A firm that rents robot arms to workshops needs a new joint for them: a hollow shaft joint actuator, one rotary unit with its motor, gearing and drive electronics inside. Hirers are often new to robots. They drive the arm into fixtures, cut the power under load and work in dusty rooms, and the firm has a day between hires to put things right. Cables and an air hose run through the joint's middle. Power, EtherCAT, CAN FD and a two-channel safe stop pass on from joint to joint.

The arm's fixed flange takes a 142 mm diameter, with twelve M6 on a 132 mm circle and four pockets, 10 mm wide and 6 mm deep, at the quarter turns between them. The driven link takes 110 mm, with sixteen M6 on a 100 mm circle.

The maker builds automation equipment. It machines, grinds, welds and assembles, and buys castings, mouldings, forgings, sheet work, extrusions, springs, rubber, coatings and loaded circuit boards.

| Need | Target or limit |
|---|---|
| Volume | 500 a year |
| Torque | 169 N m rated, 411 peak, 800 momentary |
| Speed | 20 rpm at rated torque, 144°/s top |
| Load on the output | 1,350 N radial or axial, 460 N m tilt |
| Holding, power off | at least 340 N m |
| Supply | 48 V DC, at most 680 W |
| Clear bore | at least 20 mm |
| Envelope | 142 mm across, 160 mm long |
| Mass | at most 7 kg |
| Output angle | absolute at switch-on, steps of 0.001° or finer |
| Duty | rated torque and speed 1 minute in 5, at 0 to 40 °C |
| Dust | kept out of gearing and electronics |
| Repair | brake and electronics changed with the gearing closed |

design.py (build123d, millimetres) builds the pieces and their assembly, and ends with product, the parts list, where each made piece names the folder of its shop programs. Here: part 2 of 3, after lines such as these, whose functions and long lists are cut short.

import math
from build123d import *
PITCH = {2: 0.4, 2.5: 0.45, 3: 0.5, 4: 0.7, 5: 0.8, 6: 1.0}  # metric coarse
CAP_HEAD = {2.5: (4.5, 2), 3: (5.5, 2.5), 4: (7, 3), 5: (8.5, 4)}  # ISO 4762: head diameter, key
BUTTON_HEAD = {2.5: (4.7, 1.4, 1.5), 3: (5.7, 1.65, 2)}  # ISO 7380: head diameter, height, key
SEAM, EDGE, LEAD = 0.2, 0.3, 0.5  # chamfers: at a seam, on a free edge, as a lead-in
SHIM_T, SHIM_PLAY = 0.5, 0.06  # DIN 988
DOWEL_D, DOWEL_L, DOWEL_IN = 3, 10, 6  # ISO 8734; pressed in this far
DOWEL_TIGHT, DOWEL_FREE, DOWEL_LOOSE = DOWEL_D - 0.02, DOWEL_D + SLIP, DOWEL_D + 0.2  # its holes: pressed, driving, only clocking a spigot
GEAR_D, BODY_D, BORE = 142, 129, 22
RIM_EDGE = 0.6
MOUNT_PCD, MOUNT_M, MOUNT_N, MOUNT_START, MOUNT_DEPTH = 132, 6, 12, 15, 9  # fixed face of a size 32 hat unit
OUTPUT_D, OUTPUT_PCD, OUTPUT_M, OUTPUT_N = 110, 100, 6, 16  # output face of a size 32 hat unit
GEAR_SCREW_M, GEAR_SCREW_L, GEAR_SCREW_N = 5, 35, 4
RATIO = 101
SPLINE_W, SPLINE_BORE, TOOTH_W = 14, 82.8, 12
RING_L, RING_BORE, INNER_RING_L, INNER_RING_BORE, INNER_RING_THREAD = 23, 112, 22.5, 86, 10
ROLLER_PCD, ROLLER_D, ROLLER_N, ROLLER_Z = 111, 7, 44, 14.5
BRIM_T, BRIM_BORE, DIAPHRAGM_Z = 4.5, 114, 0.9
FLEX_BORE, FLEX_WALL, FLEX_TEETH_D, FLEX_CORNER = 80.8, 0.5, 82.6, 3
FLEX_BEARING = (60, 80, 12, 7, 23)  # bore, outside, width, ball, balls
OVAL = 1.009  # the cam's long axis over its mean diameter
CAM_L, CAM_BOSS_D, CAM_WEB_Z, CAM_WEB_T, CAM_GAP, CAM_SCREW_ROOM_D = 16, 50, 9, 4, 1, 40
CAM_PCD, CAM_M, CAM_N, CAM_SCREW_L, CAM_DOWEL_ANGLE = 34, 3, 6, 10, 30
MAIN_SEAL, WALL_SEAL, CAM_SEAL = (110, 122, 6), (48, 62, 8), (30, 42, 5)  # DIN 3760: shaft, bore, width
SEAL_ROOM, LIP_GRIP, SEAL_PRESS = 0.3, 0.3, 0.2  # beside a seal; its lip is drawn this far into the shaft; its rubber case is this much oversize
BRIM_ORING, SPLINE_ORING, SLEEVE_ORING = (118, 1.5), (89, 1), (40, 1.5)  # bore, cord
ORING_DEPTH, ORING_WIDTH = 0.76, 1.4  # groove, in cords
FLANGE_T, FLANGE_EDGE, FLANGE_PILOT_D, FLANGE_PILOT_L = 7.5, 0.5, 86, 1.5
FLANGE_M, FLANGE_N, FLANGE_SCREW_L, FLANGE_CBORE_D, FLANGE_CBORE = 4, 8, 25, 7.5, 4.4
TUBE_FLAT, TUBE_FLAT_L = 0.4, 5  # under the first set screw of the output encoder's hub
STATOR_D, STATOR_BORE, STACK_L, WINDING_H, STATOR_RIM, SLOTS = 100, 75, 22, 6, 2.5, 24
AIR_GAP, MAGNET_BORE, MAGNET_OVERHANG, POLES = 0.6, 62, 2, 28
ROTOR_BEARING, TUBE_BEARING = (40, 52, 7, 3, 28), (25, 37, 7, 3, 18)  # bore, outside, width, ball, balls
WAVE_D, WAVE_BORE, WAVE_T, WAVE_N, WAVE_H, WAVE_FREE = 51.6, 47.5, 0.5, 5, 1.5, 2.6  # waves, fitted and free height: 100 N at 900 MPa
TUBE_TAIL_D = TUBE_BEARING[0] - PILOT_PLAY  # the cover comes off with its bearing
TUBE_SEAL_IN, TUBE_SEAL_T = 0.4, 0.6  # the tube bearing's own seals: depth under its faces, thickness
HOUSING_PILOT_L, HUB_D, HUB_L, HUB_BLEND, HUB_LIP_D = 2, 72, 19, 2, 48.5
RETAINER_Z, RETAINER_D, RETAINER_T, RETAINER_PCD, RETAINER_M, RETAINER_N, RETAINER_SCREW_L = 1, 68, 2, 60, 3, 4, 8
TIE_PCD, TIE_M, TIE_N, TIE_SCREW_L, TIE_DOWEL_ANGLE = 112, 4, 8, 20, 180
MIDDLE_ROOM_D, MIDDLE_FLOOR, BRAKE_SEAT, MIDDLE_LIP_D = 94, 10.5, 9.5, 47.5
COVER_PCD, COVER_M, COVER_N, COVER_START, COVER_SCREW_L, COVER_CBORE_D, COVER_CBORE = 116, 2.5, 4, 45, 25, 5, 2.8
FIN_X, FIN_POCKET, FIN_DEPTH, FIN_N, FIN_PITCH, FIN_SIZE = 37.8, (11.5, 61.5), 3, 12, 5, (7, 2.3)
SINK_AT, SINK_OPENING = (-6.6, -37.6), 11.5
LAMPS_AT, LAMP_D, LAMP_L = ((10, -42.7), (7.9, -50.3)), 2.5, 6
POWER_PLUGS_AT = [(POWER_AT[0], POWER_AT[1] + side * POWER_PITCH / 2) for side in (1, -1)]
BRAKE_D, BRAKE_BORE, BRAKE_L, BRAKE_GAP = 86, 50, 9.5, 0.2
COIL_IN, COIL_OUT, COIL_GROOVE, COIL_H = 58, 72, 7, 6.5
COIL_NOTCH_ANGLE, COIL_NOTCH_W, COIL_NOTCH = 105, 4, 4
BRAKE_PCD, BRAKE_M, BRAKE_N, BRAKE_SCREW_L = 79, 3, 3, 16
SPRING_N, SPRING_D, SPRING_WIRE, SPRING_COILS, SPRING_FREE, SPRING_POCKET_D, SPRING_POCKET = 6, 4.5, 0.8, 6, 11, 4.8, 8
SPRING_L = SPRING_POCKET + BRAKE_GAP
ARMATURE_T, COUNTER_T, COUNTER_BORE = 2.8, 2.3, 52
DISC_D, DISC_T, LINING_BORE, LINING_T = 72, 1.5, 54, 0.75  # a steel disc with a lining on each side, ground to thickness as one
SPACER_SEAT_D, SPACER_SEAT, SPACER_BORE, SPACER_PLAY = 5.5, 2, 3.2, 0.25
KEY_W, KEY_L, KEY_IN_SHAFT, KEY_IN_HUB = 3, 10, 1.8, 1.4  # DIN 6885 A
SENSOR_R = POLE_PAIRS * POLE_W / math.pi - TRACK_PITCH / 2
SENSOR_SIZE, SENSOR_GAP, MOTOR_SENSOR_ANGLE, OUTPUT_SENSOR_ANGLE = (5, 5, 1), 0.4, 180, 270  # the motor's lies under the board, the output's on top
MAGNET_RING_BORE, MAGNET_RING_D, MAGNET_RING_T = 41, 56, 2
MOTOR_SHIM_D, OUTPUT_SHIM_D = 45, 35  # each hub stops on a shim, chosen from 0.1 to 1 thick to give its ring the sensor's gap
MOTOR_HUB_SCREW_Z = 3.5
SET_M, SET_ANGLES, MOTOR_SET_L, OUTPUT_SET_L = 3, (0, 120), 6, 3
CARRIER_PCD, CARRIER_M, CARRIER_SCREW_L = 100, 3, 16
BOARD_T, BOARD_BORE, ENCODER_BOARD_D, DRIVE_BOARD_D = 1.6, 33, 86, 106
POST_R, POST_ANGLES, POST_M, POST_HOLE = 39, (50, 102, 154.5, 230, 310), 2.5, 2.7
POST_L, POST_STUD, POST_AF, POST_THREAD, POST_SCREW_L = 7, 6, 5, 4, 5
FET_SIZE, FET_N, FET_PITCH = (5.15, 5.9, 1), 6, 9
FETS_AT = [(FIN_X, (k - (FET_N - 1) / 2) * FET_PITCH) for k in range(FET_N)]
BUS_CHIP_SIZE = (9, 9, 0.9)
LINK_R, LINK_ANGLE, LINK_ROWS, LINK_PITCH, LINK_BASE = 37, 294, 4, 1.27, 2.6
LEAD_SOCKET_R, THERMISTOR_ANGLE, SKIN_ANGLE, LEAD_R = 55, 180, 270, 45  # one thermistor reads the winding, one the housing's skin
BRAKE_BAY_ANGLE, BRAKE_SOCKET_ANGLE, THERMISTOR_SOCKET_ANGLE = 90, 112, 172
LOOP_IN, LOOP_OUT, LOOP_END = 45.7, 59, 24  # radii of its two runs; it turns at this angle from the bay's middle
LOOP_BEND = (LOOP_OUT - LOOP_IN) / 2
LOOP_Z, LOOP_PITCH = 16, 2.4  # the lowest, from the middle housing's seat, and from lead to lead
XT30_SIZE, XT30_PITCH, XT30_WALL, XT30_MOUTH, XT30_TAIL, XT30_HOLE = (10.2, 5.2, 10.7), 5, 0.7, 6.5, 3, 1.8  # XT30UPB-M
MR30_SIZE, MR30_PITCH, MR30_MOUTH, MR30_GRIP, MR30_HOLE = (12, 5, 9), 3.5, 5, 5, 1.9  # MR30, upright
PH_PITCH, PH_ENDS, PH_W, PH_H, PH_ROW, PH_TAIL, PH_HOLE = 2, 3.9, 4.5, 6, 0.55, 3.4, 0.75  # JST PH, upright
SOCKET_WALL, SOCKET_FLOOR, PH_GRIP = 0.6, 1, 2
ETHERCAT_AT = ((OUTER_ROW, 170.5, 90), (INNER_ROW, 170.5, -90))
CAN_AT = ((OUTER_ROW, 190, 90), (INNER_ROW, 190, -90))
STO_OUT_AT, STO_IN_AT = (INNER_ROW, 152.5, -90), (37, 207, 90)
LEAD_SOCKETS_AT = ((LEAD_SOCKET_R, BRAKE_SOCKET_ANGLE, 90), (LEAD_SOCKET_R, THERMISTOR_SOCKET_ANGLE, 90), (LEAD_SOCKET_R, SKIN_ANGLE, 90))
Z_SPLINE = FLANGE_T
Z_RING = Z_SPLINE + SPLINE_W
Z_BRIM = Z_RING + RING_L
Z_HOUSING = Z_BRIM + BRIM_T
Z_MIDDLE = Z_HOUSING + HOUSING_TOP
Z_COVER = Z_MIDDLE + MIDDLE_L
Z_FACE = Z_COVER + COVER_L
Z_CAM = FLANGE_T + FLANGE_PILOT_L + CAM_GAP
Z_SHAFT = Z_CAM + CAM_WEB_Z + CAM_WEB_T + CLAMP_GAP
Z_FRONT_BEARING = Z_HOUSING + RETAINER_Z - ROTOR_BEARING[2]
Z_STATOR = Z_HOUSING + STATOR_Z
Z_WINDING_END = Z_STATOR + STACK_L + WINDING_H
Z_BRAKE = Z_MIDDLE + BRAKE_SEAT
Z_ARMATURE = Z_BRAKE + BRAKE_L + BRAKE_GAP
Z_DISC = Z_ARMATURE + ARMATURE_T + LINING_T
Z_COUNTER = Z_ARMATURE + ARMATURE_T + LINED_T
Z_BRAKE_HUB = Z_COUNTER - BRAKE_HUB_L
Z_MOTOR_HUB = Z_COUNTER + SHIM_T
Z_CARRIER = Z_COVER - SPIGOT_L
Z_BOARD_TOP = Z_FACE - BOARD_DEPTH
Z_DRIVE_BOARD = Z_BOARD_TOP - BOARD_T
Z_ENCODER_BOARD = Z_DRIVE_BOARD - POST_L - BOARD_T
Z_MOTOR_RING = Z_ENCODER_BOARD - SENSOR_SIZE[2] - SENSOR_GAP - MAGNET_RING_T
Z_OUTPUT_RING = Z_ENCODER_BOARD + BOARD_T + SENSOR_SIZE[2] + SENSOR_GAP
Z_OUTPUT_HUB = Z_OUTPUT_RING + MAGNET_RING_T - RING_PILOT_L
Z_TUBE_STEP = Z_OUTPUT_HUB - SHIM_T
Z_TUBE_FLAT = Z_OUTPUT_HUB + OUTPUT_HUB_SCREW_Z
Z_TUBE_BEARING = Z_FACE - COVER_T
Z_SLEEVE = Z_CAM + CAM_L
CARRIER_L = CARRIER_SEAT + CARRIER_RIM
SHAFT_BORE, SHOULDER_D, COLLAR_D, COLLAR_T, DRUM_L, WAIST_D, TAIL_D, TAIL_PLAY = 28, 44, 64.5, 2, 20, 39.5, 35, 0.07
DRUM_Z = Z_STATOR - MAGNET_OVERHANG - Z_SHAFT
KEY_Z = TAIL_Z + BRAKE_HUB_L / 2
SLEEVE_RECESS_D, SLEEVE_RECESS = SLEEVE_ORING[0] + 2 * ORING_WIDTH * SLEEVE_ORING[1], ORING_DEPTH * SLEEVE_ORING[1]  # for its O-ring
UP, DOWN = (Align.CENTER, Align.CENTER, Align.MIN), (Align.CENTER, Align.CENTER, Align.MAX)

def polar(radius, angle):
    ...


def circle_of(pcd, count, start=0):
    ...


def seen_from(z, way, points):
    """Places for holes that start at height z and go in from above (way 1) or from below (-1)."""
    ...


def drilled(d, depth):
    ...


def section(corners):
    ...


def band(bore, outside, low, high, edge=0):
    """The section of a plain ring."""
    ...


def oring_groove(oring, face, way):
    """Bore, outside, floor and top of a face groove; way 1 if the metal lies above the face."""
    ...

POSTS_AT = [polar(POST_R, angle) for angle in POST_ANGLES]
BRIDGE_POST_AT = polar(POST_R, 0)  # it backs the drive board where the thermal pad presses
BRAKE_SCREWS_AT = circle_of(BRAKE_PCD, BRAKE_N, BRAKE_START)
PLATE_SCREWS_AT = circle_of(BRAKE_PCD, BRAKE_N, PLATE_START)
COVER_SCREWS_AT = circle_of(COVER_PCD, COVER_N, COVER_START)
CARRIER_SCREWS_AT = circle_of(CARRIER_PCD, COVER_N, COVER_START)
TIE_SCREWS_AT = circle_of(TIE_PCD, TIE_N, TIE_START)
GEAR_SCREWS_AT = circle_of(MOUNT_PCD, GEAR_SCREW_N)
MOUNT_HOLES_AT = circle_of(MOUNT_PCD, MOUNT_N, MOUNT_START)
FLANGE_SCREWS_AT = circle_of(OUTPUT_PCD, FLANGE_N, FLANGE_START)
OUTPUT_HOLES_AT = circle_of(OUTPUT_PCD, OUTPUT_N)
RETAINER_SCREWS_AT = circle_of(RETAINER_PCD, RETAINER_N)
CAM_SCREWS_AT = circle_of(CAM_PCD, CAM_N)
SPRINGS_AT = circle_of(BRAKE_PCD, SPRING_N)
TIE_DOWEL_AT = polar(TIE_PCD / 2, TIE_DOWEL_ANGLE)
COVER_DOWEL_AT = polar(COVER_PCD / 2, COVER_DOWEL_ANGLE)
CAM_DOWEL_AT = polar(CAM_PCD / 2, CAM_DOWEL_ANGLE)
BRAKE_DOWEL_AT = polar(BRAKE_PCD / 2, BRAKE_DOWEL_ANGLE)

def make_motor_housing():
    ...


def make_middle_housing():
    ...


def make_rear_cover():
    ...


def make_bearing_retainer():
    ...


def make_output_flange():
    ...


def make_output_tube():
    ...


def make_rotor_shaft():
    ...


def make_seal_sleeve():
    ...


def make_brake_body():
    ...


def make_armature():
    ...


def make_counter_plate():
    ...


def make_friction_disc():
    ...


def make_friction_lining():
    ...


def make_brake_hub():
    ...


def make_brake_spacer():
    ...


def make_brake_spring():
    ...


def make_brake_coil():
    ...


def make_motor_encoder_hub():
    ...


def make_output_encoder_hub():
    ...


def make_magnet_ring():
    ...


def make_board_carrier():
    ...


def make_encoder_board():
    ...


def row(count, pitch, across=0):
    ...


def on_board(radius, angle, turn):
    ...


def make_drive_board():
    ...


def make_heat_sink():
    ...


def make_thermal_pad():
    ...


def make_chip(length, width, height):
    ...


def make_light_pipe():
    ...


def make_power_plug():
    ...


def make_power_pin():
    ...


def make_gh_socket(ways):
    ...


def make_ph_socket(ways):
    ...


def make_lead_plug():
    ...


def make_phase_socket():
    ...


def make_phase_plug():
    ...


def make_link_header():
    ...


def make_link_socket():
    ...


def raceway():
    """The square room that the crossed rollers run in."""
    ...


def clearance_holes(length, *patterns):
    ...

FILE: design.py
def make_outer_ring():
    seat = MAIN_SEAL[2] + SEAL_ROOM
    with BuildPart() as ring:
        revolve(section([(MAIN_SEAL[1], 0, EDGE), (GEAR_D, 0, RIM_EDGE), (GEAR_D, RING_L, RIM_EDGE), (RING_BORE, RING_L, EDGE), (RING_BORE, seat), (MAIN_SEAL[1], seat)]), Axis.Z)
        revolve(raceway(), Axis.Z, mode=Mode.SUBTRACT)
        revolve(band(*oring_groove(BRIM_ORING, RING_L, -1)), Axis.Z, mode=Mode.SUBTRACT)
        clearance_holes(RING_L, (MOUNT_M, MOUNT_HOLES_AT), (GEAR_SCREW_M, GEAR_SCREWS_AT))
    return ring.part


def make_inner_ring():
    with BuildPart() as ring:
        revolve(band(INNER_RING_BORE, OUTPUT_D, 0, INNER_RING_L, EDGE), Axis.Z)
        revolve(raceway(), Axis.Z, mode=Mode.SUBTRACT)
        for m, points in ((OUTPUT_M, OUTPUT_HOLES_AT), (FLANGE_M, FLANGE_SCREWS_AT)):
            with seen_from(0, -1, points):
                drilled(m, INNER_RING_THREAD)
    return ring.part


def make_rollers():
    with BuildPart() as rollers:
        revolve(band(ROLLER_PCD - 2, ROLLER_PCD + 2, ROLLER_Z - 1, ROLLER_Z + 1), Axis.Z)  # the spacers between them
        with Locations(*[Rot(0, 0, (k + 0.5) * 360 / ROLLER_N) * Location((ROLLER_PCD / 2, 0, ROLLER_Z), (0, 45 * (-1) ** k, 0)) for k in range(ROLLER_N)]):
            Cylinder(ROLLER_D / 2, ROLLER_D - 0.3)
    return rollers.part


def make_circular_spline():
    recess = SPLINE_W - TOOTH_W
    with BuildPart() as spline:
        revolve(section([(FLANGE_PILOT_D, 0, EDGE), (OUTPUT_D, 0, EDGE), (OUTPUT_D, SPLINE_W, EDGE), (SPLINE_BORE, SPLINE_W, EDGE), (SPLINE_BORE, recess), (FLANGE_PILOT_D, recess)]), Axis.Z)
        for face, way in ((0, 1), (SPLINE_W, -1)):
            revolve(band(*oring_groove(SPLINE_ORING, face, way)), Axis.Z, mode=Mode.SUBTRACT)
        clearance_holes(SPLINE_W, (OUTPUT_M, OUTPUT_HOLES_AT), (FLANGE_M, FLANGE_SCREWS_AT))
    return spline.part


def make_flexspline():
    mouth, outside, top = Z_CAM - Z_BRIM, FLEX_BORE + 2 * FLEX_WALL, DIAPHRAGM_Z + FLEX_WALL
    with BuildPart() as hat:
        revolve(section([
            (FLEX_BORE, mouth), (FLEX_TEETH_D, mouth), (FLEX_TEETH_D, mouth + TOOTH_W), (outside, mouth + TOOTH_W + 2),
            (outside, DIAPHRAGM_Z, -FLEX_CORNER), (BRIM_BORE, DIAPHRAGM_Z), (BRIM_BORE, 0), (GEAR_D, 0, EDGE), (GEAR_D, BRIM_T, EDGE),
            (BRIM_BORE, BRIM_T, EDGE), (BRIM_BORE, top), (FLEX_BORE, top, -FLEX_CORNER - FLEX_WALL)]), Axis.Z)
        clearance_holes(BRIM_T, (MOUNT_M, MOUNT_HOLES_AT), (GEAR_SCREW_M, GEAR_SCREWS_AT))
    return hat.part


def make_cam():
    bore, _, width, *_ = FLEX_BEARING
    with BuildPart() as cam:
        with BuildSketch():
            Ellipse(bore / 2 * OVAL, bore / 2 / OVAL)
        extrude(amount=width)
        Cylinder(CAM_BOSS_D / 2, CAM_L, align=UP)
        revolve(section([
            (0, 0), (CAM_SEAL[1] + 2 * LEAD, 0), (CAM_SEAL[1], LEAD), (CAM_SEAL[1], CAM_SEAL[2]),  # the seal's seat, with a step to stop on
            (CAM_SCREW_ROOM_D, CAM_SEAL[2]), (CAM_SCREW_ROOM_D, CAM_WEB_Z), (SHAFT_BORE, CAM_WEB_Z), (SHAFT_BORE, CAM_WEB_Z + CAM_WEB_T),
            (ROTOR_BEARING[0], CAM_WEB_Z + CAM_WEB_T), (ROTOR_BEARING[0], CAM_L - EDGE), (ROTOR_BEARING[0] + 2 * EDGE, CAM_L), (0, CAM_L)]), Axis.Z, mode=Mode.SUBTRACT)
        clearance_holes(CAM_WEB_Z + CAM_WEB_T, (CAM_M, CAM_SCREWS_AT))
        with seen_from(CAM_WEB_Z + CAM_WEB_T, 1, [CAM_DOWEL_AT]):
            drilled(DOWEL_FREE, CAM_WEB_T)
    return cam.part


def race(bearing, outer):
    """The section of a ball bearing's inner or outer ring."""
    bore, outside, width, ball, _ = bearing
    middle = (bore + outside) / 2
    low, high = (middle + 0.6 * ball, outside) if outer else (bore, middle - 0.6 * ball)
    with BuildSketch(Plane.XZ) as ring:
        with Locations(((low + high) / 4, width / 2)):
            Rectangle((high - low) / 2, width)
        chamfer(ring.vertices(), EDGE)
        with Locations((middle / 2, width / 2)):
            Circle(0.52 * ball, mode=Mode.SUBTRACT)
    return ring.sketch


def make_race(bearing, outer, oval=1):
    with BuildPart() as ring:
        revolve(race(bearing, outer), Axis.Z)
        if oval != 1:
            scale(by=(oval, 1 / oval, 1), about=(0, 0, 0))
    return ring.part


def make_balls(bearing, oval=1):
    bore, outside, width, ball, count = bearing
    middle = (bore + outside) / 2
    with BuildPart() as balls:
        revolve(band(middle - 0.3 * ball, middle + 0.3 * ball, width / 2 + 0.1 * ball, width / 2 + 0.6 * ball), Axis.Z)  # the cage
        with Locations(*[Location((x * oval, y / oval, width / 2), math.degrees(math.atan2(y, x))) * Rot(0, 90, 0) for x, y in circle_of(middle, count, 180 / count)]):
            Sphere(ball / 2)
    return balls.part


def make_bearing_seal(bearing):
    """It closes the gap between the two rings."""
    bore, outside, _, ball, _ = bearing
    middle = (bore + outside) / 2
    with BuildPart() as seal:
        revolve(band(middle - 0.6 * ball, middle + 0.6 * ball, 0, TUBE_SEAL_T), Axis.Z)
    return seal.part


# ---------------------------------------------------------------- motor

def make_stator_stack():
    with BuildPart() as stack:
        revolve(band(STATOR_BORE, STATOR_D, 0, STACK_L), Axis.Z)
        chamfer(stack.edges().filter_by(GeomType.CIRCLE).group_by(SortBy.RADIUS)[-1], EDGE)
        with PolarLocations(STATOR_BORE / 2, SLOTS, 180 / SLOTS):  # slot mouths between the teeth
            Box(2.4, 1.2, STACK_L, align=UP, mode=Mode.SUBTRACT)
    return stack.part


def make_stator_winding():
    """The coils' heads on one end of the stack."""
    bore, outside = STATOR_BORE + 2.6, STATOR_D - 2 * STATOR_RIM
    with BuildPart() as winding:
        revolve(section([(bore, 0), (outside, 0), (outside, WINDING_H, 1.5), (bore, WINDING_H, 1.5)]), Axis.Z)
        with Locations((0, 0, WINDING_H)), PolarLocations((bore + outside) / 4, SLOTS, 180 / SLOTS):
            Box(outside - bore, 1.2, 0.75 * WINDING_H, align=DOWN, mode=Mode.SUBTRACT)
    return winding.part


def make_magnet_rotor():
    outside, length = STATOR_BORE - 2 * AIR_GAP, STACK_L + 2 * MAGNET_OVERHANG
    with BuildPart() as rotor:
        revolve(section([(MAGNET_BORE, 0, EDGE), (outside, 0), (outside, length), (MAGNET_BORE, length, EDGE)]), Axis.Z)
        with PolarLocations(outside / 2, POLES):  # between the magnets
            Box(6, 0.5, length, align=UP, mode=Mode.SUBTRACT)
    return rotor.part


# ---------------------------------------------------------------- standard parts

def make_lip_seal(shaft, bore, width, oversize=0):
    """The air side lies on z = 0; the lip and its garter spring face +z."""
    room, lip = bore + oversize - shaft, 2 * width
    with BuildPart() as seal:
        revolve(section([
            *[(shaft + a * room, b * width) for a, b in ((0.93, 0), (1, 0.1), (1, 0.9), (0.93, 1), (0.76, 1), (0.72, 0.95), (0.72, 0.28))],
            *[(shaft + a * lip, b * width) for a, b in ((0.3, 0.28), (0.25, 0.42), (0.3, 0.56), (0.41, 0.6), (0.41, 0.72), (0.3, 0.76), (0.36, 0.8), (0.36, 0.88),
                                                        (0.3, 0.95), (0.23, 0.95), (-2 * LIP_GRIP / lip, 0.72), (0.205, 0.28), (0.22, 0))]]), Axis.Z)
    return seal.part


def make_oring(bore, cord):
    with BuildPart() as oring:
        Torus((bore + cord) / 2, cord / 2)
    return oring.part


def make_wave_spring():
    wave = (WAVE_H - WAVE_T) / 2
    rims = [Edge.make_spline([(*polar(d / 2, a), wave + wave * math.cos(math.radians(WAVE_N * a))) for a in range(0, 360, 6)], periodic=True) for d in (WAVE_BORE, WAVE_D)]
    with BuildPart() as spring:
        extrude(Face.make_surface_from_curves(*rims), WAVE_T, dir=(0, 0, 1))
    return spring.part


def make_shim(bore, outside):
    with BuildPart() as shim:
        revolve(band(bore + SHIM_PLAY, outside, 0, SHIM_T), Axis.Z)
    return shim.part


def make_cap_screw(m, length):
    head, key = CAP_HEAD[m]
    with BuildPart() as screw:
        revolve(section([(0, -length), (m, -length, 0.12 * m), (m, 0), (head, 0), (head, m, 0.1 * m), (0, m)]), Axis.Z)
        with BuildSketch(Plane.XY.offset(m)):
            RegularPolygon(key / 2, 6, major_radius=False)
        extrude(amount=-0.55 * m, mode=Mode.SUBTRACT)
    return screw.part


def make_button_screw(m, length):
    head, height, key = BUTTON_HEAD[m]
    with BuildPart() as screw:
        revolve(section([(0, -length), (m, -length, 0.12 * m), (m, 0), (head, 0), (head, height, -0.7 * height), (0, height)]), Axis.Z)
        with BuildSketch(Plane.XY.offset(height)):
            RegularPolygon(key / 2, 6, major_radius=False)
        extrude(amount=-0.6 * height, mode=Mode.SUBTRACT)
    return screw.part


def make_set_screw(length):
    with BuildPart() as screw:
        revolve(section([(0, -length), (SET_M, -length, 0.12 * SET_M), (SET_M, 0), (0, 0)]), Axis.Z)
        with BuildSketch():
            RegularPolygon(SET_M / 4, 6, major_radius=False)
        extrude(amount=-0.39 * length, mode=Mode.SUBTRACT)
    return screw.part


def make_standoff():
    with BuildPart() as standoff:
        with BuildSketch():
            RegularPolygon(POST_AF / 2, 6, major_radius=False)
        extrude(amount=POST_L)
        Cylinder(POST_M / 2, POST_STUD, align=DOWN)
        with Locations((0, 0, POST_L)):
            drilled(POST_M, POST_THREAD)
    return standoff.part


def make_dowel():
    with BuildPart() as pin:
        Cylinder(DOWEL_D / 2, DOWEL_L, align=UP)
        chamfer(pin.edges().filter_by(GeomType.CIRCLE), EDGE)
    return pin.part


def make_key():
    with BuildPart() as key:
        with BuildSketch():
            SlotOverall(KEY_L, KEY_W)
        extrude(amount=KEY_W)
    return key.part


# ---------------------------------------------------------------- the joint

JOINT = Location((0, Z_FACE, GEAR_D / 2), (90, 0, 0))  # it lies on its side, the cover toward -y
FLIP = Rot(180, 0, 0)
FRONT, REAR = [0, 1, 0], [0, -1, 0]


def at(z, xy=(0, 0)):
    return JOINT * Pos(*xy, z)


def point(z, xy=(0, 0)):
    return [round(v, 3) for v in at(z, xy).position]


def outward(angle):
    x, y = polar(1, angle)
    return [round(x, 4), 0, round(y, 4)]


def copies(name, count):
    return [f"{name}-{k + 1}" for k in range(count)]


def cap_screw(m, length, finish="blackened steel"):
    return {"bought": f"ISO4762 M{m}x{length}", "finish": finish}


def thread(m, xy, start, end, male=False):
    return {"male": male, "d": m, "pitch": PITCH[m], "from": [*xy, start], "to": [*xy, end]}


def beside(radius, angle, offset):
    return tuple((on_board(radius, angle, 0) * Pos(0, offset)).position)[:2]


def riser(z, angle, offset, level):
    """A lead's way from the winding through the middle housing's floor, and its bend into the bay."""
    bent = angle + math.degrees((offset + LOOP_BEND) / LOOP_IN)
    return [(point(z, beside(LEAD_R, angle, offset)), REAR), (point(level - LOOP_BEND, beside(LOOP_IN, angle, offset)), REAR),
            (point(level, polar(LOOP_IN, bent)), outward(bent + 90))]


def hairpin(bay, way, level, socket, offset, z_plug):
    """A lead's slack, anticlockwise (way 1) or clockwise (-1) along a bay and back, and its way up into the plug."""
    turn = bay + way * LOOP_END
    return [(point(level, polar(LOOP_IN, turn)), outward(turn + way * 90)),
            (point(level, beside(LOOP_IN + LOOP_BEND, turn, way * LOOP_BEND)), outward(turn)),
            (point(level, polar(LOOP_OUT, turn)), outward(turn - way * 90)),
            (point(level, beside(LEAD_SOCKET_R, socket, offset + way * LOOP_BEND)), outward(socket - way * 90)),
            *[(point(z, beside(LEAD_SOCKET_R, socket, offset)), REAR) for z in (level + LOOP_BEND, z_plug)]]


def lead(d, colour, *way):
    return {"d": d, "finish": f"{colour} silicone", "through": [["frame", *stop] for stop in way]}


if __name__ == "__main__":
    outer_race, inner_race, balls = make_race(ROTOR_BEARING, True), make_race(ROTOR_BEARING, False), make_balls(ROTOR_BEARING)
    rotor_bearings = (Z_FRONT_BEARING, Z_MIDDLE)
    winding, dowel, standoff = make_stator_winding(), make_dowel(), make_standoff()
    thermistor, tube_seal = make_chip(3.5, 3, 1.2), make_bearing_seal(TUBE_BEARING)
    spring, spacer, fet, sensor = make_brake_spring(), make_brake_spacer(), make_chip(*FET_SIZE), make_chip(*SENSOR_SIZE)
    lining, magnet_ring, plate_screw = make_friction_lining(), make_magnet_ring(), make_button_screw(BRAKE_M, BRAKE_SCREW_L)
    power_plug, power_pin, light_pipe = make_power_plug(), make_power_pin(), make_light_pipe()
    ethercat_socket, can_socket, lead_socket, lead_plug = make_gh_socket(4), make_gh_socket(2), make_ph_socket(2), make_lead_plug()
    gear_screw, flange_screw = make_cap_screw(GEAR_SCREW_M, GEAR_SCREW_L), make_cap_screw(FLANGE_M, FLANGE_SCREW_L)
    cam_screw, retainer_screw = make_cap_screw(CAM_M, CAM_SCREW_L), make_cap_screw(RETAINER_M, RETAINER_SCREW_L)
    tie_screw, brake_screw = make_cap_screw(TIE_M, TIE_SCREW_L), make_cap_screw(BRAKE_M, BRAKE_SCREW_L)
    carrier_screw, board_screw = make_cap_screw(CARRIER_M, CARRIER_SCREW_L), make_button_screw(POST_M, POST_SCREW_L)
    cover_screw, motor_set_screw, output_set_screw = make_cap_screw(COVER_M, COVER_SCREW_L), make_set_screw(MOTOR_SET_L), make_set_screw(OUTPUT_SET_L)
    brim_sunk, spline_sunk = ((ORING_DEPTH - 0.5) * cord for _, cord in (BRIM_ORING, SPLINE_ORING))  # an O-ring's middle under its face
    radial = Rot(0, 90, 0)

    assembly = Compound(children=[
        at(Z_HOUSING) * make_motor_housing(),  # Motor housing-1
        at(Z_MIDDLE) * make_middle_housing(),  # Middle housing-1
        at(Z_COVER) * make_rear_cover(),  # Rear cover-1
        *[at(Z_MIDDLE + MIDDLE_FLOOR, xy) * tie_screw for xy in TIE_SCREWS_AT],  # Housing screw
        *[at(Z_FACE - COVER_CBORE, xy) * cover_screw for xy in COVER_SCREWS_AT],  # Cover screw
        at(Z_MIDDLE - DOWEL_IN, TIE_DOWEL_AT) * dowel,  # Dowel-1
        at(Z_COVER - DOWEL_IN, COVER_DOWEL_AT) * dowel,  # Dowel-2
        at(Z_SHAFT + DOWEL_IN, CAM_DOWEL_AT) * FLIP * dowel,  # Dowel-3
        at(Z_BRAKE + DOWEL_IN, BRAKE_DOWEL_AT) * FLIP * dowel,  # Dowel-4

        at(Z_RING) * make_outer_ring(),  # Main bearing outer ring-1
        at(Z_RING) * make_inner_ring(),  # Main bearing inner ring-1
        at(Z_RING) * make_rollers(),  # Crossed rollers-1
        at(Z_RING + SEAL_ROOM) * make_lip_seal(*MAIN_SEAL),  # Main seal-1
        at(Z_SPLINE) * make_circular_spline(),  # Circular spline-1
        at(Z_BRIM) * make_flexspline(),  # Flexspline-1
        at(Z_CAM) * make_cam(),  # Wave generator cam-1
        at(Z_CAM) * make_race(FLEX_BEARING, False, OVAL),  # Flexible bearing inner ring-1
        at(Z_CAM) * make_balls(FLEX_BEARING, OVAL),  # Flexible bearing balls-1
        at(Z_CAM) * make_race(FLEX_BEARING, True, OVAL),  # Wave generator outer ring-1
        at(Z_BRIM - brim_sunk) * make_oring(*BRIM_ORING),  # Ring O-ring-1
        at(Z_RING - spline_sunk) * make_oring(*SPLINE_ORING),  # Spline O-ring-1
        at(Z_HOUSING + brim_sunk) * make_oring(*BRIM_ORING),  # Housing O-ring-1
        at(Z_SPLINE + spline_sunk) * make_oring(*SPLINE_ORING),  # Flange O-ring-1
        *[at(Z_RING, xy) * FLIP * gear_screw for xy in GEAR_SCREWS_AT],  # Gear screw
        *[at(Z_CAM + CAM_WEB_Z, xy) * FLIP * cam_screw for xy in CAM_SCREWS_AT],  # Cam screw
        at(Z_CAM + CAM_SEAL[2]) * FLIP * make_lip_seal(*CAM_SEAL, SEAL_PRESS),  # Cam seal-1
        at(Z_HOUSING - HUB_L + WALL_SEAL[2] + SEAL_ROOM) * FLIP * make_lip_seal(*WALL_SEAL, SEAL_PRESS),  # Wall seal-1

        at(0) * make_output_flange(),  # Output flange-1
        at(0) * make_output_tube(),  # Output tube-1
        *[at(FLANGE_CBORE, xy) * FLIP * flange_screw for xy in FLANGE_SCREWS_AT],  # Flange screw
        at(Z_TUBE_BEARING) * make_race(TUBE_BEARING, True),  # Tube bearing outer ring-1
        at(Z_TUBE_BEARING) * make_race(TUBE_BEARING, False),  # Tube bearing inner ring-1
        at(Z_TUBE_BEARING) * make_balls(TUBE_BEARING),  # Tube bearing balls-1
        *[at(Z_TUBE_BEARING + z) * tube_seal for z in (TUBE_SEAL_IN, TUBE_BEARING[2] - TUBE_SEAL_IN - TUBE_SEAL_T)],  # Tube bearing seal

        at(Z_STATOR) * make_stator_stack(),  # Stator stack-1
        at(Z_STATOR) * FLIP * winding,  # Stator winding-1
        at(Z_STATOR + STACK_L) * winding,  # Stator winding-2
        at(Z_WINDING_END) * on_board(LEAD_R - 1, THERMISTOR_ANGLE, 0) * thermistor,  # Thermistor-1
        at(Z_MIDDLE + MIDDLE_FLOOR) * on_board(LOOP_IN, SKIN_ANGLE, 0) * thermistor,  # Thermistor-2
        at(Z_SHAFT + DRUM_Z) * make_magnet_rotor(),  # Magnet rotor-1
        at(Z_SHAFT) * make_rotor_shaft(),  # Rotor shaft-1
        at(Z_SLEEVE) * make_seal_sleeve(),  # Seal sleeve-1
        at(Z_SLEEVE + SLEEVE_RECESS / 2) * make_oring(*SLEEVE_ORING),  # Sleeve O-ring-1
        *[at(z) * outer_race for z in rotor_bearings],  # Rotor bearing outer ring
        *[at(z) * inner_race for z in rotor_bearings],  # Rotor bearing inner ring
        *[at(z) * balls for z in rotor_bearings],  # Rotor bearing balls
        at(Z_HOUSING + RETAINER_Z) * make_bearing_retainer(),  # Bearing retainer-1
        *[at(Z_HOUSING + RETAINER_Z + RETAINER_T, xy) * retainer_screw for xy in RETAINER_SCREWS_AT],  # Retainer screw
        at(Z_MIDDLE + ROTOR_BEARING[2]) * make_wave_spring(),  # Wave spring-1

        at(Z_BRAKE) * make_brake_body(),  # Brake body-1
        at(Z_BRAKE + BRAKE_L - COIL_GROOVE) * make_brake_coil(),  # Brake coil-1
        *[at(Z_ARMATURE - SPRING_L, xy) * spring for xy in SPRINGS_AT],  # Brake spring
        *[at(Z_BRAKE + BRAKE_L - SPACER_SEAT, xy) * spacer for xy in PLATE_SCREWS_AT],  # Brake spacer
        at(Z_ARMATURE) * make_armature(),  # Armature-1
        at(Z_DISC) * make_friction_disc(),  # Friction disc-1
        *[at(z) * lining for z in (Z_DISC - LINING_T, Z_DISC + DISC_T)],  # Friction lining
        at(Z_COUNTER) * make_counter_plate(),  # Counter plate-1
        *[at(Z_COUNTER + COUNTER_T, xy) * plate_screw for xy in PLATE_SCREWS_AT],  # Counter plate screw
        *[at(Z_BRAKE + BRAKE_L, xy) * brake_screw for xy in BRAKE_SCREWS_AT],  # Brake screw
        at(Z_BRAKE_HUB) * make_brake_hub(),  # Brake hub-1
        at(Z_SHAFT + KEY_Z, (TAIL_D / 2 - KEY_IN_SHAFT, 0)) * radial * make_key(),  # Key-1

        at(Z_MOTOR_HUB - SHIM_T) * make_shim(TAIL_D, MOTOR_SHIM_D),  # Motor hub shim-1
        at(Z_MOTOR_HUB) * make_motor_encoder_hub(),  # Motor encoder hub-1
        at(Z_MOTOR_RING) * magnet_ring,  # Motor encoder ring-1
        *[at(Z_MOTOR_HUB + MOTOR_HUB_SCREW_Z) * on_board((TAIL_D - TAIL_PLAY) / 2 + MOTOR_SET_L, a, 0) * radial * motor_set_screw for a in SET_ANGLES],  # Motor hub screw
        at(Z_TUBE_STEP) * make_shim(TUBE_BEARING[0], OUTPUT_SHIM_D),  # Output hub shim-1
        at(Z_OUTPUT_HUB) * make_output_encoder_hub(),  # Output encoder hub-1
        at(Z_OUTPUT_RING + MAGNET_RING_T) * FLIP * magnet_ring,  # Output encoder ring-1
        *[at(Z_TUBE_FLAT) * on_board(TUBE_TAIL_D / 2 - flat + OUTPUT_SET_L, a, 0) * radial * output_set_screw for a, flat in zip(SET_ANGLES, (TUBE_FLAT, 0))],  # Output hub screw
        at(Z_CARRIER) * make_board_carrier(),  # Board carrier-1
        *[at(Z_CARRIER + CARRIER_L, xy) * carrier_screw for xy in CARRIER_SCREWS_AT],  # Carrier screw
        at(Z_ENCODER_BOARD) * make_encoder_board(),  # Encoder board-1
        at(Z_ENCODER_BOARD) * on_board(SENSOR_R, MOTOR_SENSOR_ANGLE, 0) * FLIP * sensor,  # Encoder sensor-1
        at(Z_ENCODER_BOARD + BOARD_T) * on_board(SENSOR_R, OUTPUT_SENSOR_ANGLE, 0) * sensor,  # Encoder sensor-2
        at(Z_ENCODER_BOARD + BOARD_T) * on_board(LINK_R, LINK_ANGLE, 90) * make_link_header(),  # Link header-1
        *[at(Z_ENCODER_BOARD + BOARD_T, xy) * standoff for xy in POSTS_AT],  # Standoff
        at(Z_ENCODER_BOARD + BOARD_T, BRIDGE_POST_AT) * standoff,  # Nylon standoff-1

        at(Z_DRIVE_BOARD) * make_drive_board(),  # Drive board-1
        *[at(Z_BOARD_TOP, xy) * board_screw for xy in POSTS_AT],  # Board screw
        at(Z_DRIVE_BOARD) * on_board(LINK_R, LINK_ANGLE, 90) * FLIP * make_link_socket(),  # Link socket-1
        *[at(Z_BOARD_TOP, xy) * fet for xy in FETS_AT],  # Power transistor
        at(Z_BOARD_TOP + FET_SIZE[2], (FIN_X, 0)) * make_thermal_pad(),  # Thermal pad-1
        at(Z_BOARD_TOP, SINK_AT) * make_chip(*BUS_CHIP_SIZE),  # EtherCAT chip-1
        at(Z_BOARD_TOP + BUS_CHIP_SIZE[2], SINK_AT) * make_heat_sink(),  # Heat sink-1
        *[at(Z_FACE, xy) * light_pipe for xy in LAMPS_AT],  # Light pipe

        *[at(Z_BOARD_TOP, xy) * power_plug for xy in POWER_PLUGS_AT],  # Power plug
        *[at(Z_BOARD_TOP, xy) * Pos(*pin) * power_pin for xy in POWER_PLUGS_AT for pin in row(2, XT30_PITCH)],  # Power pin
        *[at(Z_BOARD_TOP) * on_board(*place) * ethercat_socket for place in ETHERCAT_AT],  # EtherCAT socket
        *[at(Z_BOARD_TOP) * on_board(*place) * can_socket for place in CAN_AT],  # CAN socket
        at(Z_BOARD_TOP) * on_board(*STO_IN_AT) * make_ph_socket(4),  # STO in socket-1
        at(Z_BOARD_TOP) * on_board(*STO_OUT_AT) * make_gh_socket(3),  # STO out socket-1
        at(Z_DRIVE_BOARD) * on_board(LEAD_SOCKET_R, 0, 90) * FLIP * make_phase_socket(),  # Phase socket-1
        at(Z_DRIVE_BOARD) * on_board(LEAD_SOCKET_R, 0, 90) * FLIP * make_phase_plug(),  # Phase plug-1
        *[at(Z_DRIVE_BOARD) * on_board(*place) * FLIP * lead_socket for place in LEAD_SOCKETS_AT],  # Lead socket
        *[at(Z_DRIVE_BOARD) * on_board(*place) * FLIP * lead_plug for place in LEAD_SOCKETS_AT],  # Lead plug
    ])

    GEAR = "strain wave reducer, hat unit 32 with crossed roller bearing, 101 to 1, 169 N m, 411 N m peak"
    MOTOR = "frameless torque motor 100 x 22, bore 62, 48 V, 603 W, 2.4 N m, 9.6 N m peak, 2400 rpm, 0.175 N m/A, 0.15 ohm"
    ROTOR_BALL_BEARING = "thin section bearing 40 x 52 x 7, radial, C3, greased, 3.4 kN"
    TUBE_BALL_BEARING = "thin section bearing 25 x 37 x 7, radial, rubber seal on each side (2RS), greased, 2.6 kN"
    MAGNET_RING = "magnetic encoder ring 56 x 41 x 2, axial, for iC-MU: 64 pole pairs on 52.15, 63 on 44.95"
    XT30, MR30, PH2 = "power connector XT30UPB-M, 15 A, 30 A peak", "motor connector pair MR30, 15 A, 30 A peak", "connector pair JST PH, 2 ways, 2 A"
    ANODISED, NYLON = "#3b3b3d anodised aluminium", "#d9d9d2 plastic"

    def made(folder, material, finish):
        return {"folder": folder, "material": material, "finish": finish}

    def bought(name, material, finish, grams, **more):
        return {"bought": name, "material": material, "finish": finish, "grams": grams, **more}

    def put(way, travel, *names):
        return {"put": list(names), "from": way, "travel": travel}

    def group(name, first, *steps):
        return {"group": name, "steps": [{"put": [first]}, *steps]}

    def ball_bearing(name, k=1):
        return [f"{name} {part}-{k}" for part in ("outer ring", "inner ring", "balls")]

    WAVE_GENERATOR = ["Wave generator cam-1", "Flexible bearing inner ring-1", "Flexible bearing balls-1", "Wave generator outer ring-1"]
    GEAR_PARTS = ["Main bearing outer ring-1", "Main bearing inner ring-1", "Crossed rollers-1", "Main seal-1", "Circular spline-1", "Flexspline-1",
                  "Ring O-ring-1", "Spline O-ring-1", *WAVE_GENERATOR]
    ON_TOP = [*copies("Power transistor", FET_N), "EtherCAT chip-1", *copies("EtherCAT socket", 2), *copies("CAN socket", 2), "STO in socket-1", "STO out socket-1"]
    UNDERNEATH = ["Link socket-1", "Phase socket-1", *copies("Lead socket", len(LEAD_SOCKETS_AT))]
    POST_THREADS = [thread(POST_M, (0, 0), 0, -POST_STUD, male=True), thread(POST_M, (0, 0), POST_L, POST_L - POST_THREAD)]
    Z_PHASE_PLUG, Z_LEAD_PLUG = Z_DRIVE_BOARD - MR30_SIZE[2] - MR30_GRIP, Z_DRIVE_BOARD - PH_H - PH_GRIP
    LOOP_LEVELS = [Z_MIDDLE + LOOP_Z + k * LOOP_PITCH for k in range(3)]
    COIL_LEVELS = [Z_BRAKE + BRAKE_L - COIL_NOTCH / 2 + z for z, _ in row(2, COIL_NOTCH / 2 - EDGE)]

    product = {
        "name": "Hollow shaft robot joint actuator, 142 mm, ratio 101, with brake",
        "yearly": 500,
        "pieces": {
            "Motor housing": made("motor_housing", "aluminium 6061-T6", ANODISED),
            "Middle housing": made("middle_housing", "aluminium 6061-T6", ANODISED),
            "Rear cover": made("rear_cover", "aluminium 6061-T6", ANODISED),
            "Output flange": made("output_flange", "aluminium 7075-T6", ANODISED),
            "Output tube": made("output_tube", "alloy steel 42CrMo4", "blackened steel"),
            "Rotor shaft": made("rotor_shaft", "alloy steel 42CrMo4", "bright steel"),
            "Seal sleeve": made("seal_sleeve", "bearing steel 100Cr6", "ground steel"),
            "Bearing retainer": made("bearing_retainer", "mild steel S235", "zinc steel"),
            "Brake body": made("brake_body", "mild steel S235", "zinc steel"),
            "Armature": made("armature", "mild steel S235", "phosphated steel"),
            "Counter plate": made("counter_plate", "mild steel S235", "phosphated steel"),
            "Friction disc": made("friction_disc", "stainless steel 304", "stainless steel"),
            "Brake hub": made("brake_hub", "steel C45", "blackened steel"),
            "Brake spacer": made("brake_spacer", "stainless steel 303", "stainless steel"),
            "Brake spring": made("brake_spring", "spring steel", "bright steel"),
            "Motor encoder hub": made("motor_encoder_hub", "aluminium 6061-T6", "aluminium"),
            "Output encoder hub": made("output_encoder_hub", "aluminium 6061-T6", "aluminium"),
            "Board carrier": made("board_carrier", "aluminium 6061-T6", "aluminium"),
            "Heat sink": made("heat_sink", "aluminium 6063-T6", ANODISED),
            "Thermal pad": made("thermal_pad", "silicone", "blue silicone"),
            "Drive board": made("drive_board", "FR4", "#1a331d plastic"),
            "Encoder board": made("encoder_board", "FR4", "#1a331d plastic"),

            # The gear unit runs in grease, which three lip seals and five O-rings keep in
            "Main bearing outer ring": bought(GEAR, "bearing steel", "#4a4a4c blackened steel", 840),
            "Main bearing inner ring": bought(GEAR, "bearing steel", "ground steel", 550, threads=[
                thread(m, xy, 0, INNER_RING_THREAD) for m, points in ((OUTPUT_M, OUTPUT_HOLES_AT), (FLANGE_M, FLANGE_SCREWS_AT)) for xy in points]),
            "Crossed rollers": bought(GEAR, "bearing steel", "bright steel", 90),
            "Main seal": bought(GEAR, "rubber NBR", "black rubber", 20),
            "Circular spline": bought(GEAR, "ductile iron", "grey steel", 330),
            "Flexspline": bought(GEAR, "alloy steel", "bright steel", 245),
            "Wave generator cam": bought(GEAR, "alloy steel", "bright steel", 185),
            "Flexible bearing inner ring": bought(GEAR, "bearing steel", "ground steel", 45),
            "Flexible bearing balls": bought(GEAR, "bearing steel", "bright steel", 34),
            "Wave generator outer ring": bought(GEAR, "bearing steel", "ground steel", 55),
            "Ring O-ring": bought(GEAR, "rubber NBR", "black rubber", 0.8),
            "Spline O-ring": bought(GEAR, "rubber NBR", "black rubber", 0.3),
            "Housing O-ring": {"bought": "ORING 118x1.5", "material": "rubber NBR"},
            "Flange O-ring": {"bought": "ORING 89x1", "material": "rubber NBR"},
            "Sleeve O-ring": {"bought": "ORING 40x1.5", "material": "rubber NBR"},
            "Wall seal": bought("rotary shaft seal 48 x 62 x 8, type A, fkm", "rubber FKM", "brown rubber", 17),
            "Cam seal": bought("rotary shaft seal 30 x 42 x 5, type A, fkm", "rubber FKM", "brown rubber", 7),

            "Stator stack": bought(MOTOR, "laminated silicon steel", "steel", 375),
            "Stator winding": bought(MOTOR, "copper, potted", "copper", 140),
            "Magnet rotor": bought(MOTOR, "steel ring with neodymium magnets", "nickel", 240),
            "Thermistor": bought("winding thermistor NTC 10k", "epoxy", "blue plastic", 0.1),
            "Rotor bearing outer ring": bought(ROTOR_BALL_BEARING, "bearing steel", "ground steel", 15.1),
            "Rotor bearing inner ring": bought(ROTOR_BALL_BEARING, "bearing steel", "ground steel", 13.3),
            "Rotor bearing balls": bought(ROTOR_BALL_BEARING, "steel balls in a brass cage", "brass", 3.5),
            "Tube bearing outer ring": bought(TUBE_BALL_BEARING, "bearing steel", "ground steel", 11),
            "Tube bearing inner ring": bought(TUBE_BALL_BEARING, "bearing steel", "ground steel", 8.5),
            "Tube bearing balls": bought(TUBE_BALL_BEARING, "steel balls in a brass cage", "brass", 2.5),
            "Tube bearing seal": bought(TUBE_BALL_BEARING, "rubber NBR", "black rubber", 0.3),
            "Wave spring": bought(f"wave spring washer for bearing 6808, {WAVE_D} x {WAVE_BORE} x {WAVE_T}, {WAVE_N} waves, free height {WAVE_FREE}, 100 N at {WAVE_H}",
                                  "spring steel", "bright steel", 1.3, flexible=True),
            "Brake coil": bought("brake coil 12 V 12 W, potted, 72 x 58 x 6.5", "copper, potted", "copper", 60),
            "Friction lining": bought("brake lining ring 72 x 54 x 0.75, moulded, asbestos free, dry friction 0.35 to 0.45 on steel", "resin-bonded friction material", "brown plastic", 2.5),
            "Motor encoder ring": bought(f"{MAGNET_RING}, read to 17 bit", "bonded ferrite on steel", "dark brown plastic", 12.5),
            "Output encoder ring": bought(f"{MAGNET_RING}, read to 19 bit", "bonded ferrite on steel", "dark brown plastic", 12.5),

            "Encoder sensor": bought("magnetic nonius encoder chip iC-MU, DFN-16, 5 V", "epoxy", "black plastic", 0.07),
            "Power transistor": bought("MOSFET BSC040N10NS5, 100 V 100 A, TDSON-8", "epoxy", "black plastic", 0.1),
            "EtherCAT chip": bought("EtherCAT controller LAN9252, QFN-64, 3.3 V 0.6 W", "epoxy", "black plastic", 0.2),
            "Light pipe": bought("light pipe, clear rod 2.45 x 6", "PC", "#e6ebe6 plastic", 0.04),
            "Power plug": bought(XT30, "PA6", "#e9a21f plastic", 0.5),
            "Power pin": bought(XT30, "brass", "gold", 0.3),
            "EtherCAT socket": bought("socket JST GH BM04B, 4 ways", "PA6", NYLON, 0.15),
            "CAN socket": bought("socket JST GH BM02B, 2 ways", "PA6", NYLON, 0.1),
            "STO in socket": bought("socket JST PH B4B, 4 ways", "PA6", NYLON, 0.25),
            "STO out socket": bought("socket JST GH BM03B, 3 ways", "PA6", NYLON, 0.12),
            "Phase socket": bought(MR30, "PA6", "#e9a21f plastic", 1.3),
            "Phase plug": bought(MR30, "PA6", "#e9a21f plastic", 1.2),
            "Lead socket": bought(PH2, "PA6", NYLON, 0.15),
            "Lead plug": bought(PH2, "PA6", NYLON, 0.1),
            "Link header": bought("pin header 2x4, 1.27 mm pitch, straight", "PA6", "black plastic", 0.1),
            "Link socket": bought("pin header, female 2x4, 1.27 mm pitch, 4.4 mm high", "PA6", "black plastic", 0.15),

            # Every steel screw takes medium thread locker
            "Gear screw": cap_screw(GEAR_SCREW_M, GEAR_SCREW_L),
            "Flange screw": cap_screw(FLANGE_M, FLANGE_SCREW_L),
            "Cam screw": cap_screw(CAM_M, CAM_SCREW_L),
            "Retainer screw": cap_screw(RETAINER_M, RETAINER_SCREW_L),
            "Housing screw": cap_screw(TIE_M, TIE_SCREW_L),
            "Brake screw": cap_screw(BRAKE_M, BRAKE_SCREW_L),
            "Counter plate screw": {"bought": f"ISO7380 M{BRAKE_M}x{BRAKE_SCREW_L}", "finish": "blackened steel"},
            "Carrier screw": cap_screw(CARRIER_M, CARRIER_SCREW_L),
            "Board screw": {"bought": f"ISO7380 M{POST_M}x{POST_SCREW_L}", "finish": "stainless steel"},
            "Cover screw": cap_screw(COVER_M, COVER_SCREW_L, "stainless steel"),
            "Motor hub screw": {"bought": f"ISO4026 M{SET_M}x{MOTOR_SET_L}"},
            "Output hub screw": {"bought": f"ISO4026 M{SET_M}x{OUTPUT_SET_L}"},
            "Standoff": bought("male-female hexagon standoff M2.5 x 7 + 6, 5 across flats, brass", "brass", "brass", 1.35, threads=POST_THREADS),
            "Nylon standoff": bought("male-female hexagon standoff M2.5 x 7 + 6, 5 across flats, nylon", "PA6", NYLON, 0.18, threads=POST_THREADS),
            "Motor hub shim": bought("shim ring 35 x 45 x 0.5, steel, DIN 988", "steel strip, cold rolled", "steel", 2.45),
            "Output hub shim": bought("shim ring 25 x 35 x 0.5, steel, DIN 988", "steel strip, cold rolled", "steel", 1.85),
            "Dowel": bought("hardened dowel pin 3 m6 x 10, steel, ISO 8734", "hardened steel, 60 HRC", "ground steel", 0.55),
            "Key": bought("parallel key DIN6885 A 3 x 3 x 10, steel C45", "steel C45", "bright steel", 0.66),
        },
        "bodies": {
            "frame": ["Motor housing-1"],
            "output": ["Output flange-1", "Output tube-1", *copies("Flange screw", FLANGE_N), "Circular spline-1", "Main bearing inner ring-1", "Spline O-ring-1",
                       "Flange O-ring-1", "Tube bearing inner ring-1", "Output hub shim-1", "Output encoder hub-1", "Output encoder ring-1", *copies("Output hub screw", 2)],
            "rotor": ["Rotor shaft-1", "Magnet rotor-1", "Seal sleeve-1", "Sleeve O-ring-1", *copies("Rotor bearing inner ring", 2), *WAVE_GENERATOR, *copies("Cam screw", CAM_N),
                      "Dowel-3", "Cam seal-1", "Key-1", "Brake hub-1", "Friction disc-1", *copies("Friction lining", 2),
                      "Motor hub shim-1", "Motor encoder hub-1", "Motor encoder ring-1", *copies("Motor hub screw", 2)],
            "armature": ["Armature-1"],
        },
        "joins": [
            ["Stator stack-1", "Motor housing-1", "glue"], ["Thermistor-1", "Stator winding-2", "glue"], ["Magnet rotor-1", "Rotor shaft-1", "glue"],
            ["Thermistor-2", "Middle housing-1", "glue"], ["Brake coil-1", "Brake body-1", "glue"], ["Heat sink-1", "EtherCAT chip-1", "glue"],
            ["Thermal pad-1", "Rear cover-1", "glue"],  # it sticks by its own tacky face
            ["Tube bearing outer ring-1", "Rear cover-1", "glue"],  # retaining compound
            *[[ring, "Friction disc-1", "glue"] for ring in copies("Friction lining", 2)],
            *[[pipe, "Rear cover-1", "glue"] for pipe in copies("Light pipe", 2)],
            ["Motor encoder ring-1", "Motor encoder hub-1", "glue"], ["Output encoder ring-1", "Output encoder hub-1", "glue"],
            ["Output tube-1", "Output flange-1", "press"], ["Wall seal-1", "Motor housing-1", "press"], ["Cam seal-1", "Wave generator cam-1", "press"],
            ["Dowel-1", "Motor housing-1", "press"], ["Dowel-2", "Middle housing-1", "press"], ["Dowel-3", "Rotor shaft-1", "press"],
            ["Dowel-4", "Brake body-1", "press"], ["Rotor bearing inner ring-2", "Rotor shaft-1", "press"],
            *[[part, "Encoder board-1", "solder"] for part in (*copies("Encoder sensor", 2), "Link header-1")],
            *[[part, "Drive board-1", "solder"] for part in (*ON_TOP, *UNDERNEATH, *copies("Power pin", 4))],
        ],
        "joints": [
            {"name": "output", "type": "hinge", "on": "frame", "moves": "output", "at": point(Z_RING + ROLLER_Z), "axis": FRONT, "after": {"brake": BRAKE_GAP}},
            {"name": "rotor", "type": "hinge", "on": "frame", "moves": "rotor", "at": point(Z_FRONT_BEARING + ROTOR_BEARING[2] / 2), "axis": FRONT},
            {"name": "brake", "type": "slide", "on": "frame", "moves": "armature", "at": point(Z_ARMATURE), "axis": FRONT, "range": [0, BRAKE_GAP]},
        ],
        "stops": [
            {"joint": "brake", "at": 0, "between": ["Armature-1", "Friction lining-1"]},
            {"joint": "brake", "at": BRAKE_GAP, "between": ["Armature-1", "Brake body-1"]},
        ],
        # The wave generator drives the circular spline through the flexspline's teeth, which lie between the two
        "couples": [{"follows": "rotor", "drive": "output", "ratio": RATIO, "between": ["Wave generator outer ring-1", "Circular spline-1"], "unit": True}],
        "springs": [{"copy": name, "from": ["frame", point(Z_ARMATURE - SPRING_L, xy)], "to": ["armature", point(Z_ARMATURE, xy)]}
                    for name, xy in zip(copies("Brake spring", SPRING_N), SPRINGS_AT)],
        "drives": [{"joint": "output", "by": ["Stator stack-1", "Magnet rotor-1"], "rated": 169, "peak": 411, "speed": 144, "brake": True}],
        "tools": [{"on": "Output flange-1", "at": point(0), "payload_kg": 137}],  # a joint has no payload: this is its bearing's rated load
        # Rails: 48 V from either XT30, through a 20 A fuse to the bridge: 12.1 A at 169 N m and the rated 20 rpm, 14.2 A at the motor's full
        #   603 W, which takes 680 W with all losses, where the controller caps it. 12 V 0.1 A for the gates, 5 V 0.2 A for the encoders and 3.3 V 0.4 A for the logic,
        #   each from a step-down converter on the drive board. What the joint returns as it brakes goes back through the XT30 to the arm's
        #   supply, whose dump resistor keeps the rail under 55 V; the controller stops regenerating there.
        # Motor: six transistors, three 16 AWG leads through the MR30. 13.7 A give the rated torque, with 42 W lost in the winding; the current
        #   is held to 29 A for the gear's 411 N m. At 144 degrees a second, the peak speed, and rated torque it needs 46.5 V.
        # Brake: a 12 ohm coil behind a 2 A fuse, between a high-side switch and a current regulator that gives 1.5 A for 0.1 s to lift the
        #   armature and 0.5 A to keep it up, whatever the controller does; two leads to a JST PH plug.
        # Thermistors: one on the winding and one on the middle housing, each with two leads to a JST PH plug, read by the controller. At 50
        #   degrees C on the housing, or with a lead broken, it stops the joint and closes the brake.
        # Encoders: through the link header, with no cable.
        # Stop: two STO inputs at the window, each with its own optocoupler and its own way to the bridge and the brake. A cuts the gate
        #   drivers' 12 V and the brake's 48 V; B shuts the drivers and the brake's regulator down. Either one is enough.
        #   Each input is off up to 5 V and on from 15 V.
        # Earth: the housing takes it from the arm, through its bare mounting threads.
        "cables": [
            *[lead(2.2, colour, *riser(Z_WINDING_END, 0, -y, level), *hairpin(0, 1, level, 0, y, Z_PHASE_PLUG))
              for colour, (y, _), level in zip(("red", "yellow", "black"), row(3, MR30_PITCH), LOOP_LEVELS)],
            *[lead(0.9, "white", *riser(Z_WINDING_END + 1.2, THERMISTOR_ANGLE, -y, level), *hairpin(THERMISTOR_ANGLE, 1, level, THERMISTOR_SOCKET_ANGLE, y, Z_LEAD_PLUG))
              for (y, _), level in zip(row(2, PH_PITCH), LOOP_LEVELS)],
            *[lead(0.9, "white", (point(Z_MIDDLE + MIDDLE_FLOOR + 1.2, beside(LOOP_IN, SKIN_ANGLE, -y)), REAR), riser(0, SKIN_ANGLE, -y, level)[-1],
                   *hairpin(SKIN_ANGLE, 1, level, SKIN_ANGLE, y, Z_LEAD_PLUG))
              for (y, _), level in zip(row(2, PH_PITCH), LOOP_LEVELS[1:])],  # the upper levels, as these start on the bay's floor
            *[lead(1.2, colour, *[(point(level, polar(d / 2, COIL_NOTCH_ANGLE)), outward(COIL_NOTCH_ANGLE)) for d in (COIL_OUT, BRAKE_D)],
                   (point(level, beside(BRAKE_D / 2 + COIL_NOTCH_W, COIL_NOTCH_ANGLE, -COIL_NOTCH_W)), outward(COIL_NOTCH_ANGLE - 90)),
                   *hairpin(BRAKE_BAY_ANGLE, -1, level, BRAKE_SOCKET_ANGLE, -y, Z_LEAD_PLUG))
              for colour, (y, _), level in zip(("red", "blue"), row(2, PH_PITCH), COIL_LEVELS)],
        ],
        "order": [
            {"put": ["Motor housing-1"]},
            put(REAR, 60, *ball_bearing("Rotor bearing", 1)),
            put(REAR, 50, "Bearing retainer-1"),
            put(REAR, 50, *copies("Retainer screw", RETAINER_N)),
            put(FRONT, 20, "Wall seal-1"),
            put(REAR, 50, "Stator stack-1", *copies("Stator winding", 2)),
            put(REAR, 10, "Thermistor-1"),
            put(REAR, 15, "Dowel-1"),
            group("rotor", "Rotor shaft-1", put(REAR, 70, "Magnet rotor-1"), put(REAR, 45, *ball_bearing("Rotor bearing", 2)), put(FRONT, 15, "Dowel-3"),
                  put(outward(0), 25, "Key-1")),
            put(REAR, 80, "@rotor"),
            put(REAR, 35, "Wave spring-1"),
            put(REAR, 45, "Middle housing-1"),
            put(REAR, 50, *copies("Housing screw", TIE_N)),
            put(REAR, 25, "Thermistor-2"),
            put(FRONT, 35, "Seal sleeve-1"),
